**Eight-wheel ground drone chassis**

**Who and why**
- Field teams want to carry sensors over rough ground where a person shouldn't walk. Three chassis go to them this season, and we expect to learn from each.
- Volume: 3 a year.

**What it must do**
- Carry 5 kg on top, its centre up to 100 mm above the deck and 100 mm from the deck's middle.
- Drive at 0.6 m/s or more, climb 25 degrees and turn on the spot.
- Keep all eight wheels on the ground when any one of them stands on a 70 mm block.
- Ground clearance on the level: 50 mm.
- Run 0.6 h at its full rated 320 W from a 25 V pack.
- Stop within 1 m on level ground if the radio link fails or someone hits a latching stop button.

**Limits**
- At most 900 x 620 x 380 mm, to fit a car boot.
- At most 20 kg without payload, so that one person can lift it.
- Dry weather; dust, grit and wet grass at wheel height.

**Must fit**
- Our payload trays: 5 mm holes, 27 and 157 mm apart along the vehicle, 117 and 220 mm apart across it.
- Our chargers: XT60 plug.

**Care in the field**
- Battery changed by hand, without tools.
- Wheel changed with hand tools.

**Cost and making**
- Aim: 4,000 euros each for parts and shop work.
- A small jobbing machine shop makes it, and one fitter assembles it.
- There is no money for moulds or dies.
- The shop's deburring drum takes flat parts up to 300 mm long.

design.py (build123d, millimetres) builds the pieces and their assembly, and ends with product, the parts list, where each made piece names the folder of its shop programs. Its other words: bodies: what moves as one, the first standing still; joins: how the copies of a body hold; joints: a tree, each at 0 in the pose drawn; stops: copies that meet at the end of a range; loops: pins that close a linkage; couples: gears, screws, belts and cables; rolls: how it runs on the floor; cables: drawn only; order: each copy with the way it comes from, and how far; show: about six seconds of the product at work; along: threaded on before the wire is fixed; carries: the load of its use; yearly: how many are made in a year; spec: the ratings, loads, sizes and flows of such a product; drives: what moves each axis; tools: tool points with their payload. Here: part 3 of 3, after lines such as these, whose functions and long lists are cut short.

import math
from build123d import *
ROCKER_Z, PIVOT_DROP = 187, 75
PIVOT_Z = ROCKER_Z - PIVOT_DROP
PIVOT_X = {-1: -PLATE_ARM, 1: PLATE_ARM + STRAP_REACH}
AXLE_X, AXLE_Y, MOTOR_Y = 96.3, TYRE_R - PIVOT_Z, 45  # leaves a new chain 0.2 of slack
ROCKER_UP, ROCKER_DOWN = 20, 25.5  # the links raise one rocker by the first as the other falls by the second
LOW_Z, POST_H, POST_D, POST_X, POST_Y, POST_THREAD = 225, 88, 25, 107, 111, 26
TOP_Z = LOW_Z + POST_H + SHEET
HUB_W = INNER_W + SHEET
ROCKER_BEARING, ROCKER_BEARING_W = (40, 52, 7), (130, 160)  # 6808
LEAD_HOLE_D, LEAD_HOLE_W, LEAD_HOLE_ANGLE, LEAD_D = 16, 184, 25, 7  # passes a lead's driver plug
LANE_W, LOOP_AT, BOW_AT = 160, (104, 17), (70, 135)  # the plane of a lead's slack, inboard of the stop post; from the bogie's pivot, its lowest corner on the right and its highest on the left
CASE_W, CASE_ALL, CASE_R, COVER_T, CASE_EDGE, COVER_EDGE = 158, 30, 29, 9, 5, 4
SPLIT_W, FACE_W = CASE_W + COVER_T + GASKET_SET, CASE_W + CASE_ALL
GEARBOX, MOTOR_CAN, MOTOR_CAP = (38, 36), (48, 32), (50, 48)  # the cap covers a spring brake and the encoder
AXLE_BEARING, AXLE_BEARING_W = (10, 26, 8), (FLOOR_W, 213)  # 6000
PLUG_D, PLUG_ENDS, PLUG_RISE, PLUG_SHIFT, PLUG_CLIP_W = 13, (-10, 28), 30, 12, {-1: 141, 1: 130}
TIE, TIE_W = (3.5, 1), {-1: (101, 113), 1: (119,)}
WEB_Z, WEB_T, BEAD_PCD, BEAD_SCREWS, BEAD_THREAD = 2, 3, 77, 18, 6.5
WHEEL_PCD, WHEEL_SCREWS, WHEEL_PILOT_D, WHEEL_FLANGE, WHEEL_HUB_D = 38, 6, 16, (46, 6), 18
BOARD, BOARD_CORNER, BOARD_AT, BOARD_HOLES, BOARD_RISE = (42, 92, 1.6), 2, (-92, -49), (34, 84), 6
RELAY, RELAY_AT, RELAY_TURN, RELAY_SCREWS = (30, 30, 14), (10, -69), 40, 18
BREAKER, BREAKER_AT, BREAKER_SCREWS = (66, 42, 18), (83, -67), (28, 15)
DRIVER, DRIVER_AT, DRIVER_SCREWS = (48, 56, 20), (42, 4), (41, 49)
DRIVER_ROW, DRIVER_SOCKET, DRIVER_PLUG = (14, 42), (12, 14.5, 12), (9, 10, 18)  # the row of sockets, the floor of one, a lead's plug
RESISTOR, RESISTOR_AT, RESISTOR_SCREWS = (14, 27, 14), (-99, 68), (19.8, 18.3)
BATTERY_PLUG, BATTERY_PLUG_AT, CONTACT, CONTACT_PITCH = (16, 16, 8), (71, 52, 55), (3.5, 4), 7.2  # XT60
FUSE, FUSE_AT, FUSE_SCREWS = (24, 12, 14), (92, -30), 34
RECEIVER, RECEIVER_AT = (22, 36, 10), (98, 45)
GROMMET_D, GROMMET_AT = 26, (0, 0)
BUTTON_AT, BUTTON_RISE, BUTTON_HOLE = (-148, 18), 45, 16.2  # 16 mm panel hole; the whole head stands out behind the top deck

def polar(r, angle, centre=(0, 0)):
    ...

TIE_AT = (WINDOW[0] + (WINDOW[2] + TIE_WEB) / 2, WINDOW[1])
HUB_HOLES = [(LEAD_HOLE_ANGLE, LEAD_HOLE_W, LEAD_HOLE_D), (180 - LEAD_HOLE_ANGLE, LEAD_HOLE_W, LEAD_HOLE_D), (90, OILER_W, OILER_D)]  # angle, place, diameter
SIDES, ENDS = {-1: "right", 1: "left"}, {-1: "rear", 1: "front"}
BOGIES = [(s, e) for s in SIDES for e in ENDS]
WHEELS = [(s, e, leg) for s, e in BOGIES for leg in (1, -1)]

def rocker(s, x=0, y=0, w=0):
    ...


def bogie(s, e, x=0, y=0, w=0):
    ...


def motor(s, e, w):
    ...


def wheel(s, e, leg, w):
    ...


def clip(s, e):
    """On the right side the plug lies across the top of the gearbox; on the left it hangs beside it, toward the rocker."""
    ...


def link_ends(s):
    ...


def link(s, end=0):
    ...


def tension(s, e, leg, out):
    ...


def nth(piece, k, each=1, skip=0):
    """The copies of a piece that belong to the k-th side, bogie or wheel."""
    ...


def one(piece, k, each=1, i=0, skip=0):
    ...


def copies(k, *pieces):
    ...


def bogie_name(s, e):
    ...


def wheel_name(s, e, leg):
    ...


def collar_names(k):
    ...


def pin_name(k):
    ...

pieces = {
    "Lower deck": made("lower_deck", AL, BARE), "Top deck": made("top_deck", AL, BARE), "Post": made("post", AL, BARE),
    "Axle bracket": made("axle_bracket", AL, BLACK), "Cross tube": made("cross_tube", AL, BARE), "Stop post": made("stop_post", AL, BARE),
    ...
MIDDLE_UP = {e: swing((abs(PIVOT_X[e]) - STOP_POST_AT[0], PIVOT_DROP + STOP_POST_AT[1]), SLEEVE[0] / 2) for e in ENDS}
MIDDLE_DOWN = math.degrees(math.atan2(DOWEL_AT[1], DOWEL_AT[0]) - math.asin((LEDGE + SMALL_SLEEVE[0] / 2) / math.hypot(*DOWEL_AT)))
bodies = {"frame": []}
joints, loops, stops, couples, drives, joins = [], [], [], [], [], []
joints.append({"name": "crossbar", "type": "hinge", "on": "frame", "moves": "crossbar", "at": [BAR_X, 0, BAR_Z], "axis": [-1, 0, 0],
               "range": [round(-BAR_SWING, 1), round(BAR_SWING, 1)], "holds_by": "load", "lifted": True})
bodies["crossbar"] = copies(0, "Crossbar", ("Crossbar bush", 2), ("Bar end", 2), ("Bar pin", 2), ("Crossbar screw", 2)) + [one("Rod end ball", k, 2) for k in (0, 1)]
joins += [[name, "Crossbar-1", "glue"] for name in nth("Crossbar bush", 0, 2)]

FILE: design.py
for k, s in enumerate(SIDES):
    name, (low, high) = f"{SIDES[s]} rocker", link_ends(s)
    bodies[name] = copies(k, "Rocker hub", "Hub cap", "Bearing spacer", "Inner plate", "Outer plate", "Bogie pin", "Long bogie pin", "Link spacer", "Link screw", "Link washer", "Link lock nut",
                          ("Rocker bearing outer", 2), ("Cap screw", 4), ("Hub screw", 4), ("Pivot strap", 2), ("Strap screw", 4), ("Strap washer", 4), ("Thrust collar", 3), ("Lead sleeve", 2),
                          ("Plate dowel", 4), ("Strap dowel", 4), ("Pivot bolt", 4), ("Stop post", 2), ("Stop sleeve", 2, 2), ("Stop screw", 2)) + [one("Rod end ball", k, 2, 1)]
    bodies[f"{SIDES[s]} link"] = copies(k, ("Rod end", 2), "Link stud", "Link nut")
    joints.append({"name": name, "type": "hinge", "on": "frame", "moves": name, "at": [0, s * ROCKER_BEARING_W[1], ROCKER_Z], "axis": [0, -1, 0],
                   "range": [-ROCKER_DOWN, ROCKER_UP], "holds_by": "load", "lifted": True})
    joints.append({"name": f"{SIDES[s]} link", "type": "ball", "on": "crossbar", "moves": f"{SIDES[s]} link", "at": list(low), "axis": list((high - low).normalized())})
    loops.append({"between": [f"{SIDES[s]} link", name], "type": "ball", "at": list(high)})
    stops += [{"joint": name, "at": at, "between": [one("Hub cap", k), one("Stop sleeve", k)]} for at in (-ROCKER_DOWN, ROCKER_UP)]
    joins += [[ring, one("Rocker hub", k), "press"] for ring in nth("Rocker bearing outer", k, 2)]
    joins += [[ring, "Cross tube-1", "press"] for ring in nth("Rocker bearing inner", k, 2)]  # a push fit between shoulder and snap ring
    joins += [[name, one("Rocker hub", k), "press"] for name in copies(k, ("Lead sleeve", 2), ("Plate dowel", 4))]
    joins += [[dowel, one("Pivot strap", k, 2, i // 2), "press"] for i, dowel in enumerate(nth("Strap dowel", k, 4))]
    joins += [[one("Link spacer", k), one("Inner plate", k), "press"], [one("Bar end", k), "Crossbar-1", "glue"], [one("Bar pin", k), one("Bar end", k), "press"]]
    joins += [[one("Stop pin", k), one("Axle bracket", k), "press"], [one("Stop sleeve", k), one("Stop pin", k), "press"], [one("Snap ring", k), "Cross tube-1", "snap"]]
bodies["right rocker"] += ["Lead tie-1"]
joins += [["Lead tie-1", "Inner plate-1", "tie"]]
TIES = [nth("Cable tie", 0, len(TIE_W[s]), sum(len(TIE_W[side]) for side, _ in BOGIES[:k])) for k, (s, _) in enumerate(BOGIES)]

for k, (s, e) in enumerate(BOGIES):
    name, drive = f"{bogie_name(s, e)} bogie", f"{bogie_name(s, e)} drive"
    bodies[name] = copies(k, "Bogie case", "Bogie cover", "Gasket", "Dowel", "Stop dowel", "Dowel sleeve", "Gearbox", "Motor can", "Encoder cap", "Plug clip", "Clip screw", "Motor plug",
                          "Drive bearing outer", "Grease plug", ("Cover screw", 4), ("Pivot bush", 2), ("Motor screw", 4), ("Chain", 2), ("Chain shoe", 2), ("Tension screw", 2), ("Tension nut", 2),
                          ("Axle housing", 2), ("Housing screw", 8), ("Axle bearing outer", 4)) + TIES[k]
    bodies[drive] = copies(k, "Output shaft", "Drive sprocket", "Drive bearing inner")
    up, down = round(MIDDLE_UP[e], 1), round(-MIDDLE_DOWN, 1)
    joints.append({"name": name, "type": "hinge", "on": f"{SIDES[s]} rocker", "moves": name, "at": list(bogie(s, e, w=SPLIT_W).position), "axis": [0, e, 0],
                   "range": [down, up], "holds_by": "load", "lifted": True})
    joints.append({"name": drive, "type": "hinge", "on": name, "moves": drive, "at": list(motor(s, e, SPLIT_W).position), "axis": [0, 1, 0]})
    stops += [{"joint": name, "at": up, "between": [one("Bogie case", k), one("Stop sleeve", k, skip=2)]},
              {"joint": name, "at": down, "between": [one("Dowel sleeve", k), one("Inner plate", k // 2)]}]
    drives.append({"joint": drive, "by": [one("Gearbox", k), one("Output shaft", k)], "rated": 3, "peak": 8, "speed": 630})
    joins += [[one("Pivot bush", k, 2, 0), one("Bogie cover", k), "press"], [one("Pivot bush", k, 2, 1), one("Bogie case", k), "press"],
              [one("Drive bearing inner", k), one("Drive sprocket", k), "press"], [one("Driver plug", k), one("Motor driver", k % 2), "snap"],
              [one("Stop sleeve", k, skip=2), one("Stop post", k), "press"], [one("Plug clip", k), one("Gearbox", k), "clamp"], [one("Motor plug", k), one("Plug clip", k), "snap"]]
    joins += [[pin, one("Bogie cover", k), "press"] for pin in copies(k, "Dowel", "Stop dowel")] + [[one("Dowel sleeve", k), one("Stop dowel", k), "glue"]]
    joins += [[tie, one("Motor can", k), "tie"] for tie in TIES[k]]
    # Screws hold the gearbox and the axle housings; their faces are bedded in flange sealant that parts again
    joins += [[one("Gearbox", k), one("Bogie cover", k), "glue"]] + [[housing, one("Bogie case", k), "glue"] for housing in nth("Axle housing", k, 2)]
for k, (s, e, leg) in enumerate(WHEELS):
    name = wheel_name(s, e, leg)
    bodies[name] = copies(k, "Axle", "Axle spacer", "Axle sprocket", "E-clip", "Wheel hub", "Wheel washer", "Wheel nut", "Rim", "Tyre", "Foam insert", "Inner ring", "Bead ring",
                          "Sprocket key", "Hub key", ("Axle bearing inner", 2), ("Wheel screw", WHEEL_SCREWS), ("Bead screw", BEAD_SCREWS))
    joints.append({"name": name, "type": "hinge", "on": f"{bogie_name(s, e)} bogie", "moves": name, "at": list(wheel(s, e, leg, AXLE_BEARING_W[1]).position), "axis": [0, 1, 0]})
    couples.append({"follows": name, "drive": f"{bogie_name(s, e)} drive", "between": [one("Axle sprocket", k), one("Drive sprocket", k // 2)], "belt": one("Chain", k)})
    joins += [[ring, one("Axle housing", k), "press"] for ring in nth("Axle bearing outer", k, 2)] + [[ring, one("Axle", k), "press"] for ring in nth("Axle bearing inner", k, 2)]
    joins += [[one("E-clip", k), one("Axle", k), "snap"]]
joins += [["Receiver-1", "Lower deck-1", "glue"]]  # double-sided foam tape
joins += [[contact, "Battery-1", "press"] for contact in nth("Plug contact", 0, 2)]  # slit, sprung contacts that are pulled by hand
joins += [["Grommet-1", "Lower deck-1", "snap"]]
joins += [[belt, other, "tie"] for belt in nth("Battery belt", 0, 2) for other in ("Battery-1", "Lower deck-1")]


def put(names, way=None, travel=40, **more):
    return {"put": [names] if isinstance(names, str) else names, **({"from": list(way), "travel": travel} if way else {}), **more}


def wheel_steps(k):
    out, back = (0, WHEELS[k][0], 0), (0, -WHEELS[k][0], 0)
    return [{"group": f"tyre {k + 1}", "steps": [put(copies(k, "Tyre", "Foam insert")), put(one("Inner ring", k), out, 70)]},
            {"group": f"wheel {k + 1}", "steps": [put(one("Rim", k)), put(f"@tyre {k + 1}", out, 70), put(one("Bead ring", k), out), put(nth("Bead screw", k, BEAD_SCREWS), out, 15),
                                                  put(one("Wheel hub", k), back, 50), put(nth("Wheel screw", k, WHEEL_SCREWS), out)]}]


def bearing(kind, k, i=0, each=2):
    return [one(f"{kind} bearing {ring}", k, each, i) for ring in ("inner", "outer")]


def bogie_steps(k):
    s, e = BOGIES[k]
    out, back, groups, axles, shoes = (0, s, 0), (0, -s, 0), [], [], []
    for n in (2 * k, 2 * k + 1):
        keyed, under = wheel(*WHEELS[n], 0).x_axis.direction, tension(*WHEELS[n], 0).z_axis.direction
        shoes += [put(one("Chain shoe", n), back, 20), put(one("Tension screw", n), under, 20), put(one("Tension nut", n), under, 20)]
        groups += [{"group": f"housing {n + 1}", "steps": [put(one("Axle housing", n)), put(bearing("Axle", n), back, 15)]},
                   {"group": f"axle {n + 1}", "steps": [put(one("Axle", n)), put(one("Sprocket key", n), keyed, 10), put(one("Axle sprocket", n), back, 20), put(one("E-clip", n), -keyed, 20)]}]
        axles += [put(f"@housing {n + 1}", out, 15), put(nth("Housing screw", n, 4), out), put(f"@axle {n + 1}", back, 100), put(one("Axle spacer", n), out, 75),
                  put(bearing("Axle", n, 1), out, 50), put(one("Hub key", n), keyed, 10)]
    groups.append({"group": f"motor {k + 1}", "steps": [
        put(copies(k, "Gearbox", "Motor can", "Encoder cap", "Output shaft")), put(one("Plug clip", k), out, 70), put(one("Clip screw", k), -clip(s, e).y_axis.direction, 20),
        put(TIES[k], in_place="tied")]})
    groups.append({"group": f"cover {k + 1}", "steps": [
        put(one("Bogie cover", k)), put(one("Pivot bush", k, 2), back, 12), put(copies(k, "Dowel", "Stop dowel"), back, 22), put(one("Dowel sleeve", k), back, 15),
        put(f"@motor {k + 1}", back, 35), put(nth("Motor screw", k, 4), out, 30)]})
    groups.append({"group": f"sprocket {k + 1}", "steps": [put(one("Drive sprocket", k)), put(bearing("Drive", k, 0, 1), out, 10)]})
    return groups + [{"group": f"bogie {k + 1}", "steps": [
        put(one("Bogie case", k)), put(one("Pivot bush", k, 2, 1), out, 12), *axles, put(f"@sprocket {k + 1}", back, 30), put(nth("Chain", k, 2), in_place="opened"), *shoes,
        put(one("Gasket", k), back, 15), put(f"@cover {k + 1}", back, 35), put(nth("Cover screw", k, 4), back, 20), put(one("Grease plug", k), out, 10)]}]


def rocker_steps(k):
    s = list(SIDES)[k]
    out, back, ends = (0, s, 0), (0, -s, 0), (2 * k, 2 * k + 1)
    posts = [{"group": f"stop post {n + 1}", "steps": [put(one("Stop post", n)), put(one("Stop sleeve", n, skip=2), out, 25)]} for n in ends]
    straps = [{"group": f"strap {n + 1}", "steps": [put(one("Pivot strap", n)), put(nth("Strap dowel", n, 2), way, 10)]} for n, way in zip(ends, (out, back))]
    return [*posts, *straps,
            {"group": f"outer plate {k + 1}", "steps": [
                put(one("Outer plate", k)), put(f"@strap {2 * k + 2}", out, 10), put(nth("Strap washer", 2 * k + 1, 2), back, 10), put(nth("Strap screw", 2 * k + 1, 2), back, 15),
                *[put("@" + post["group"], back, 10) for post in posts], put(nth("Stop screw", k, 2), out, 15)]},
            {"group": f"inner plate {k + 1}", "steps": [
                put(one("Inner plate", k)), put(one("Link spacer", k), back, 10), put(f"@strap {2 * k + 1}", back, 10), put(nth("Strap washer", 2 * k, 2), out, 10),
                put(nth("Strap screw", 2 * k, 2), out, 15), *[step for n in ends for step in (put(pin_name(n), out, 10), put(one("Pivot bolt", n, 2), back, 20))]]},
            {"group": f"rocker {k + 1}", "steps": [
                put(one("Rocker hub", k)), put(bearing("Rocker", k, 1), back, 42), put(one("Bearing spacer", k), back, 35), put(bearing("Rocker", k), back, 12),
                put(nth("Plate dowel", 2 * k, 2), back, 30), put(nth("Plate dowel", 2 * k + 1, 2), out, 10),
                put(f"@inner plate {k + 1}", back, 30), put(one("Hub cap", k), back, 22), put(nth("Cap screw", k, 4), back, 30)]},
            {"group": f"link {k + 1}", "steps": [
                put([one("Rod end", k, 2), one("Rod end ball", k, 2)]), put(one("Link stud", k), link(s).x_axis.direction, 15), put(one("Link nut", k), link(s).x_axis.direction, 20),
                put([one("Rod end", k, 2, 1), one("Rod end ball", k, 2, 1)], link(s).x_axis.direction, 15)]},
            {"group": f"bracket {k + 1}", "steps": [put(one("Axle bracket", k)), put(one("Stop pin", k), out, 30), put(one("Stop sleeve", k), out, 25)]}]


def close_side(k):
    """The link is bolted up, the bogies slide onto their pins and the leads are laid while the outer plate is off; it goes on last, over its dowels."""
    s = list(SIDES)[k]
    out, ends = (0, s, 0), (2 * k, 2 * k + 1)
    return [put(one("Link screw", k), (0, -s, 0), 35), put(one("Link washer", k), out, 15), put(one("Link lock nut", k), out, 15),
            *[put(name, (rocker(s) * Rot(0, 0, hole[0])).x_axis.direction, 18) for name, hole in zip(nth("Lead sleeve", k, 2), HUB_HOLES)],
            *[step for n in ends for step in (put(f"@bogie {n + 1}", out, 140), *[put(name, out, 12) for name in collar_names(n)[::-1]])],
            *([put("Lead tie-1", in_place="tied")] if s < 0 else []),
            put(f"@outer plate {k + 1}", out), put(nth("Hub screw", k, 4), out, 20), put([one("Pivot bolt", n, 2, 1) for n in ends], out, 20)]


ABOVE, BELOW = (0, 0, 1), (0, 0, -1)
order = [step for k in range(8) for step in wheel_steps(k)] + [step for k in range(4) for step in bogie_steps(k)] + [step for k in range(2) for step in rocker_steps(k)]
order += [
    {"group": "crossbar", "steps": [put("Crossbar-1"), put("Crossbar bush-1", (-1, 0, 0), 12), put("Crossbar bush-2", (1, 0, 0), 12),
                                    *[step for k, s in enumerate(SIDES) for step in (
                                        put(one("Bar end", k), (0, s, 0), 30), put(one("Bar pin", k), (1, 0, 0), 20), put(f"@link {k + 1}", (0, s, 0), 15), put(one("Crossbar screw", k), (0, s, 0), 25))]]},
    {"group": "cross tube", "steps": [put("Cross tube-1"), *[put(f"@bracket {k + 1}", (0, s, 0), 95) for k, s in enumerate(SIDES)], put(nth("Set screw", 0, 2), ABOVE, 20)]},
    put("Lower deck-1"), put("Grommet-1", ABOVE, 12), put("Relay-1", ABOVE), put(nth("Relay screw", 0, 2), BELOW, 15),
    put("@cross tube", BELOW), put("Crossbar hanger-1", BELOW), put(nth("Bracket screw", 0, 10), ABOVE, 20),
    *[step for k, s in enumerate(SIDES) for step in (put(f"@rocker {k + 1}", (0, s, 0), 70), put(one("Ring spacer", k), (0, s, 0)), put(one("Snap ring", k), (0, s, 0)))],
    put("@crossbar", (1, 0, 0), 70), put("Shoulder screw-1", (1, 0, 0)), *close_side(0), *close_side(1),
    put(nth("Post", 0, 4), ABOVE), put(nth("Post bolt", 0, 4), BELOW, 25),
    put(nth("Board spacer", 0, 4), ABOVE), put("Controller board-1", ABOVE, 90), put(nth("Board screw", 0, 4), ABOVE),
    put(["Breaker-1", "Breaker toggle-1"], ABOVE, 90), put(nth("Breaker screw", 0, 2), ABOVE), put(nth("Motor driver", 0, 2), ABOVE, 90), put(nth("Driver screw", 0, 8), ABOVE),
    put(nth("Driver plug", 0, 4), ABOVE, 15), put("Brake resistor-1", ABOVE, 90), put(nth("Resistor screw", 0, 2), ABOVE),
    put("Button bracket-1", ABOVE, 90), put(nth("Button screw", 0, 2), ABOVE, 20), put("Stop button-1", (-1, 0, 0)), put("Button nut-1", (1, 0, 0), 35),
    *[put(one("Motor plug", k), clip(*n).y_axis.direction, 15) for k, n in enumerate(BOGIES)],
    put("Receiver-1", ABOVE, 90), put("Fuse holder-1", ABOVE, 90), put(nth("Fuse screw", 0, 2), ABOVE), put(nth("Battery stop", 0, 2), ABOVE), put(nth("Battery stop screw", 0, 2), ABOVE),
    *[step for k, (s, _, _) in enumerate(WHEELS) for step in (put(f"@wheel {k + 1}", (0, s, 0), 70), put(one("Wheel washer", k), (0, s, 0)), put(one("Wheel nut", k), (0, s, 0)))],
    put("Top deck-1", ABOVE), put(nth("Post bolt", 1, 4), ABOVE, 25),
    put("Battery-1", path=[[0, 0, 14], [0, 200, 0]]), put(nth("Battery belt", 0, 2), in_place="tied"), put(["Battery plug-1", *nth("Plug contact", 0, 2)], (1, 0, 0), 12)]


def lead(d, finish, *corners):
    """A cable along straight runs between corners (body, x, y, z), each bent to a little over three diameters."""
    points = [Vector(*corner[1:]) for corner in corners]
    ways = [(b - a).normalized() for a, b in zip(points, points[1:])]
    through = [(corners[0][0], points[0], ways[0])]
    for corner, at, before, after in zip(corners[1:], points[1:], ways, ways[1:]):
        cut = 3.15 * d * math.tan(math.radians(before.get_angle(after)) / 2)
        through += [(corner[0], at - before * cut, before), (corner[0], at + after * cut, after)]
    through.append((corners[-1][0], points[-1], ways[-1]))
    return {"d": d, "finish": finish, "through": [[body, [round(v, 2) for v in at], [round(v, 3) for v in way]] for body, at, way in through]}


def deck_lead(d, finish, *corners):
    return lead(d, finish, *[("frame", x, y, LOW_Z + z) for x, y, z in corners])


def harness(s, e):
    """From a driver's socket down through the grommet, along the cross tube and out of the hub, whose sleeve grips it, to a motor's plug.
    The bow between the plates is the slack for the bogie's swing, with only about 12 to spare. On the right it hangs inboard of the stop post, and a tie keeps
    the longer front one there; on the left, where the leads leave their plugs upward, it stands over the post."""
    arm, case, x = f"{SIDES[s]} rocker", f"{bogie_name(s, e)} bogie", PIVOT_X[e]
    (near, rise), (far, high) = polar(4.6, LEAD_HOLE_ANGLE), polar(66, LEAD_HOLE_ANGLE)
    socket, hole, w, z = (e * SOCKET_X, DRIVER_AT[1] + s * DRIVER_SOCKET[1]), (e * near, GROMMET_AT[1] + s * 4.2), s * PLUG_CLIP_W[s], PIVOT_Z + MOTOR_Y
    loop, end = (case, x - e * LOOP_AT[0], s * LANE_W, PIVOT_Z + LOOP_AT[1]), PLUG_SHIFT + PLUG_ENDS[0]
    if s < 0:
        tie = Vector(TIE_AT[0], s * (HUB_W + LEAD_D / 2), ROCKER_Z + TIE_AT[1])
        over_tie = [(arm, *(tie + (tie - Vector(loop[1:])).normalized() * 2 * LEAD_D))] if e > 0 else []
        slack = [*over_tie, loop, (case, x - e * 33, s * LANE_W, z + 20), (case, x - e * 7, w, z + PLUG_RISE), (case, x + e * end, w, z + PLUG_RISE)]
    else:
        slack = [(arm, x - e * BOW_AT[0], s * LANE_W, PIVOT_Z + BOW_AT[1]), (case, x - e * PLUG_RISE, w, z + PLUG_RISE), (case, x - e * PLUG_RISE, w, z - end)]
    return lead(LEAD_D, "black rubber", ("frame", *socket, LOW_Z + DRIVER_SOCKET[2] + DRIVER_PLUG[2]), ("frame", *socket, LOW_Z + 53), ("frame", *hole, LOW_Z + 53), ("frame", *hole, ROCKER_Z + rise),
                (arm, e * near, s * LEAD_HOLE_W, ROCKER_Z + rise), (arm, e * far, s * LEAD_HOLE_W, ROCKER_Z + high), *slack)


def motor_wire(s, e, k, finish):
    """From the plug to the motor's cap: tied over the can on the right side, hanging in a loop on the left.
    The white one holds the thin cores of the encoder and the brake."""
    w, gap, cap = PLUG_CLIP_W[s], 2.3 * k, CASE_W - GEARBOX[1] - MOTOR_CAN[1] - MOTOR_CAP[1]
    end = PLUG_SHIFT + PLUG_ENDS[1]
    if s < 0:
        way = [(end, w, PLUG_RISE + gap), (end + 9, w, PLUG_RISE + gap), (45, 120 + gap, 21 + gap), (14, 111 + gap, 27), (-12, 104 + gap, 28), (-34, 92 + gap, 6), (-35, 80 + gap, -8), (-24, 80 + gap, -7)]
    else:
        x, tip = (-38, cap - 66) if e > 0 else (-52, cap - 38)
        way = [(-PLUG_RISE, w + gap, -end), (-PLUG_RISE, w + gap, gap - 50), (x, 100, gap - 47), (x - 4, tip + 16, gap - 47), (x + 7, tip, gap - 47),
               (x + 20, tip + 12, gap - 45), (-4, cap - 14, gap - 19), (-4, cap, gap - 18)]
    return lead(2, finish, *[(f"{bogie_name(s, e)} bogie", PIVOT_X[e] + e * x, s * y, PIVOT_Z + MOTOR_Y + z) for x, y, z in way])


def at_relay(x, y, z=8):
    return (*polar(math.hypot(x, y), math.degrees(math.atan2(y, x)) + RELAY_TURN, RELAY_AT), z)


def from_board(socket, z):
    x, y = BOARD_AT[0] + SOCKETS[socket][0], BOARD_AT[1] + SOCKETS[socket][1]
    return (x, y, BOARD_RISE + BOARD[2]), (x, y, z)


SOCKET_X, RED, DARK = DRIVER_AT[0] + DRIVER_SOCKET[0], "red plastic", "black rubber"
SOCKETS = {"stop": (11, 34), "receiver": (11, 26.5), "front": (11, 19), "rear": (11, 11.5), "coil": (11, 4), "plus": (12, -13.5), "minus": (12, -8.5)}
PLUS_Y, MINUS_Y = BATTERY_PLUG_AT[1] + CONTACT_PITCH / 2, BATTERY_PLUG_AT[1] - CONTACT_PITCH / 2
PLUG_END, BREAKER_IN, BREAKER_OUT = BATTERY_PLUG_AT[0] + BATTERY_PLUG[0], BREAKER_AT[0] + BREAKER[0] / 2, BREAKER_AT[0] - BREAKER[0] / 2
SERIAL_Y, TAG_X, TAG_Y, TAG_Z = DRIVER_AT[1] - DRIVER_ROW[1] / 2, RESISTOR_AT[0], [RESISTOR_AT[1] + s * (RESISTOR[1] / 2 + 4) for s in (-1, 1)], RESISTOR[2] / 2 + 1.5

# Rails: 25 V from the battery's plug through the 20 A breaker (4 mm2), which trips below the 30 A of pack and plug and guards 2.5 mm2.
#        The relay's make contact feeds the motor rail: 2.5 mm2 to each dual driver, 14 A rated and 29 A for 2 s in all, with 1 A for the brakes. Their 1000 uF draw 210 A for 0.15 ms as it closes.
#        25 V at 0.3 A from the breaker through a 2 A fuse to the controller board, which makes 5 V at 0.5 A for its module and the receiver.
#        The return runs from the plug to the front driver (4 mm2), on to the rear driver and from there to the board.
# Motors: each has a driver channel that gives 7 A, which is 8 N m, for 2 s, then holds it to its rated 3.25 A, and shuts off if its encoder stands still for 1 s under load.
# Stop:  board 25 V > stop button > relay coil > transistor on the board; the button, a lost radio link or a lost supply drops the relay.
#        Its break contact then lays the motor rail across the 0.68 ohm brake resistor (2.5 mm2), and the motors brake into that through the bridges' diodes, with 5.5 A each from full speed.
#        That stops the robot within 0.1 m on the level and clamps the rail; once the rail is below 10 V, the drivers' brake outputs shut off and the motors' spring brakes close. They hold it on 25 degrees.
#        The drivers report the rail's voltage: if it stays up after a stop, a contact has welded, and the board has them brake and refuses to start.
# The board commands the drivers over two serial leads, and carries the inertial sensor. There are no fans.
cables = [harness(s, e) for s, e in BOGIES] + [motor_wire(s, e, k, finish) for s, e in BOGIES for k, finish in ((-1, RED), (0, "white plastic"), (1, DARK))] + [
    deck_lead(4.4, RED, (PLUG_END, PLUS_Y, 55), (116, PLUS_Y, 55), (133, -10, 40), (133, -60, 40), (133, -60, 9), (BREAKER_IN, -60, 9)),
    deck_lead(4.4, DARK, (BREAKER_OUT, at_relay(31, -4)[1], 8), at_relay(31, -4), at_relay(15, -4)),
    *[deck_lead(3.5, RED, at_relay(6 * e, 15), at_relay(6 * e, 28), at_relay(6 * e, 28, 60), (e * SOCKET_X, 0.5, 60), (e * SOCKET_X, 0.5, DRIVER[2])) for e in ENDS],
    deck_lead(4.4, DARK, (PLUG_END, MINUS_Y, 55), (102, MINUS_Y, 55), (102, 20, 55), (58, 8, 55), (58, 8, DRIVER[2])),
    deck_lead(3.5, DARK, (50, 8, DRIVER[2]), (50, 8, 67), (-50, 8, 67), (-50, 8, DRIVER[2])),
    deck_lead(1.8, DARK, (-61, 8, DRIVER[2]), (-61, 8, 64), (-72, -30, 64), *from_board("minus", 64)[::-1]),
    deck_lead(3.5, RED, (BREAKER_OUT, -54, 12), (36, -54, 12), (36, -54, 40), (FUSE_AT[0] - 7, FUSE_AT[1], 40), (FUSE_AT[0] - 7, FUSE_AT[1], FUSE[2])),
    deck_lead(1.8, RED, (FUSE_AT[0] + 7, FUSE_AT[1], FUSE[2]), (FUSE_AT[0] + 7, FUSE_AT[1], 70), *from_board("plus", 70)[::-1]),
    deck_lead(3.5, RED, at_relay(-11, 15), at_relay(-11, 28), at_relay(-11, 28, 82), (TAG_X, TAG_Y[0], 82), (TAG_X, TAG_Y[0], TAG_Z)),
    deck_lead(3.5, DARK, (TAG_X, TAG_Y[1], TAG_Z), (TAG_X, TAG_Y[1], 74), (-74, 60, 74), (-74, 30, 74), (-SOCKET_X, 5, 74), (-SOCKET_X, 5, DRIVER[2])),
    deck_lead(3, DARK, *from_board("stop", 30), (-81, BUTTON_AT[1], BUTTON_RISE), (BUTTON_AT[0] + 30, BUTTON_AT[1], BUTTON_RISE)),
    deck_lead(3, DARK, *from_board("receiver", 76), (RECEIVER_AT[0], 10, 76), (RECEIVER_AT[0], 10, 5), (RECEIVER_AT[0], RECEIVER_AT[1] - RECEIVER[1] / 2, 5)),
    deck_lead(3, DARK, *from_board("front", 52), (SOCKET_X, -36, 52), (SOCKET_X, -36, 8), (SOCKET_X, SERIAL_Y, 8)),
    deck_lead(3, DARK, *from_board("rear", 36), (-SOCKET_X, -34, 36), (-SOCKET_X, -34, 8), (-SOCKET_X, SERIAL_Y, 8)),
    deck_lead(3, DARK, *from_board("coil", 44), at_relay(0, 34, 44), at_relay(0, 34, 4), at_relay(0, 15, 4))]

DRIVE_JOINTS = [drive["joint"] for drive in drives]
product = {
    "name": "Eight-wheel rocker-bogie ground drone chassis", "yearly": 3, "pieces": pieces, "bodies": bodies, "joins": joins, "joints": joints, "loops": loops,
    "stops": stops, "couples": couples, "drives": drives, "order": order, "cables": cables,
    "rolls": {"along": [1, 0, 0], "wheels": [[wheel_name(*n), one("Tyre", k)] for k, n in enumerate(WHEELS)], "driven_by": wheel_name(*WHEELS[0])},  # all eight drive
    "tools": [{"on": "Top deck-1", "at": [0, 0, TOP_Z], "payload_kg": 5}],
    "carries": [{"on": ["Top deck-1"], "newtons": 50}],
    "show": [{"move": {joint: 360 for joint in DRIVE_JOINTS}, "seconds": 1.5},
             {"move": {"right rocker": 14, "right front bogie": -24, "left rear bogie": -20, **{joint: 480 for joint in DRIVE_JOINTS}}, "seconds": 1.2},
             {"move": {"right rocker": -18, "right front bogie": 20, "left rear bogie": 20, "right rear bogie": -24, "left front bogie": -20, **{joint: 600 for joint in DRIVE_JOINTS}}, "seconds": 1.5},
             {"move": {"right rocker": 0, **{f"{bogie_name(*n)} bogie": 0 for n in BOGIES}, **{joint: 720 for joint in DRIVE_JOINTS}}, "seconds": 1},
             {"move": {joint: 0 for joint in DRIVE_JOINTS}, "seconds": 1.8}],
    # The run time is that of 85 % of the pack's 262 Wh with all four motors at their rated 320 W and 24 W for the brakes; level driving, at about 125 W with the brakes, lasts 1.8 hours.
    "spec": {"grams": 18300, "size": [788, 552, 325], "volts": 25, "watts": 320, "run_hours": 0.65},
}
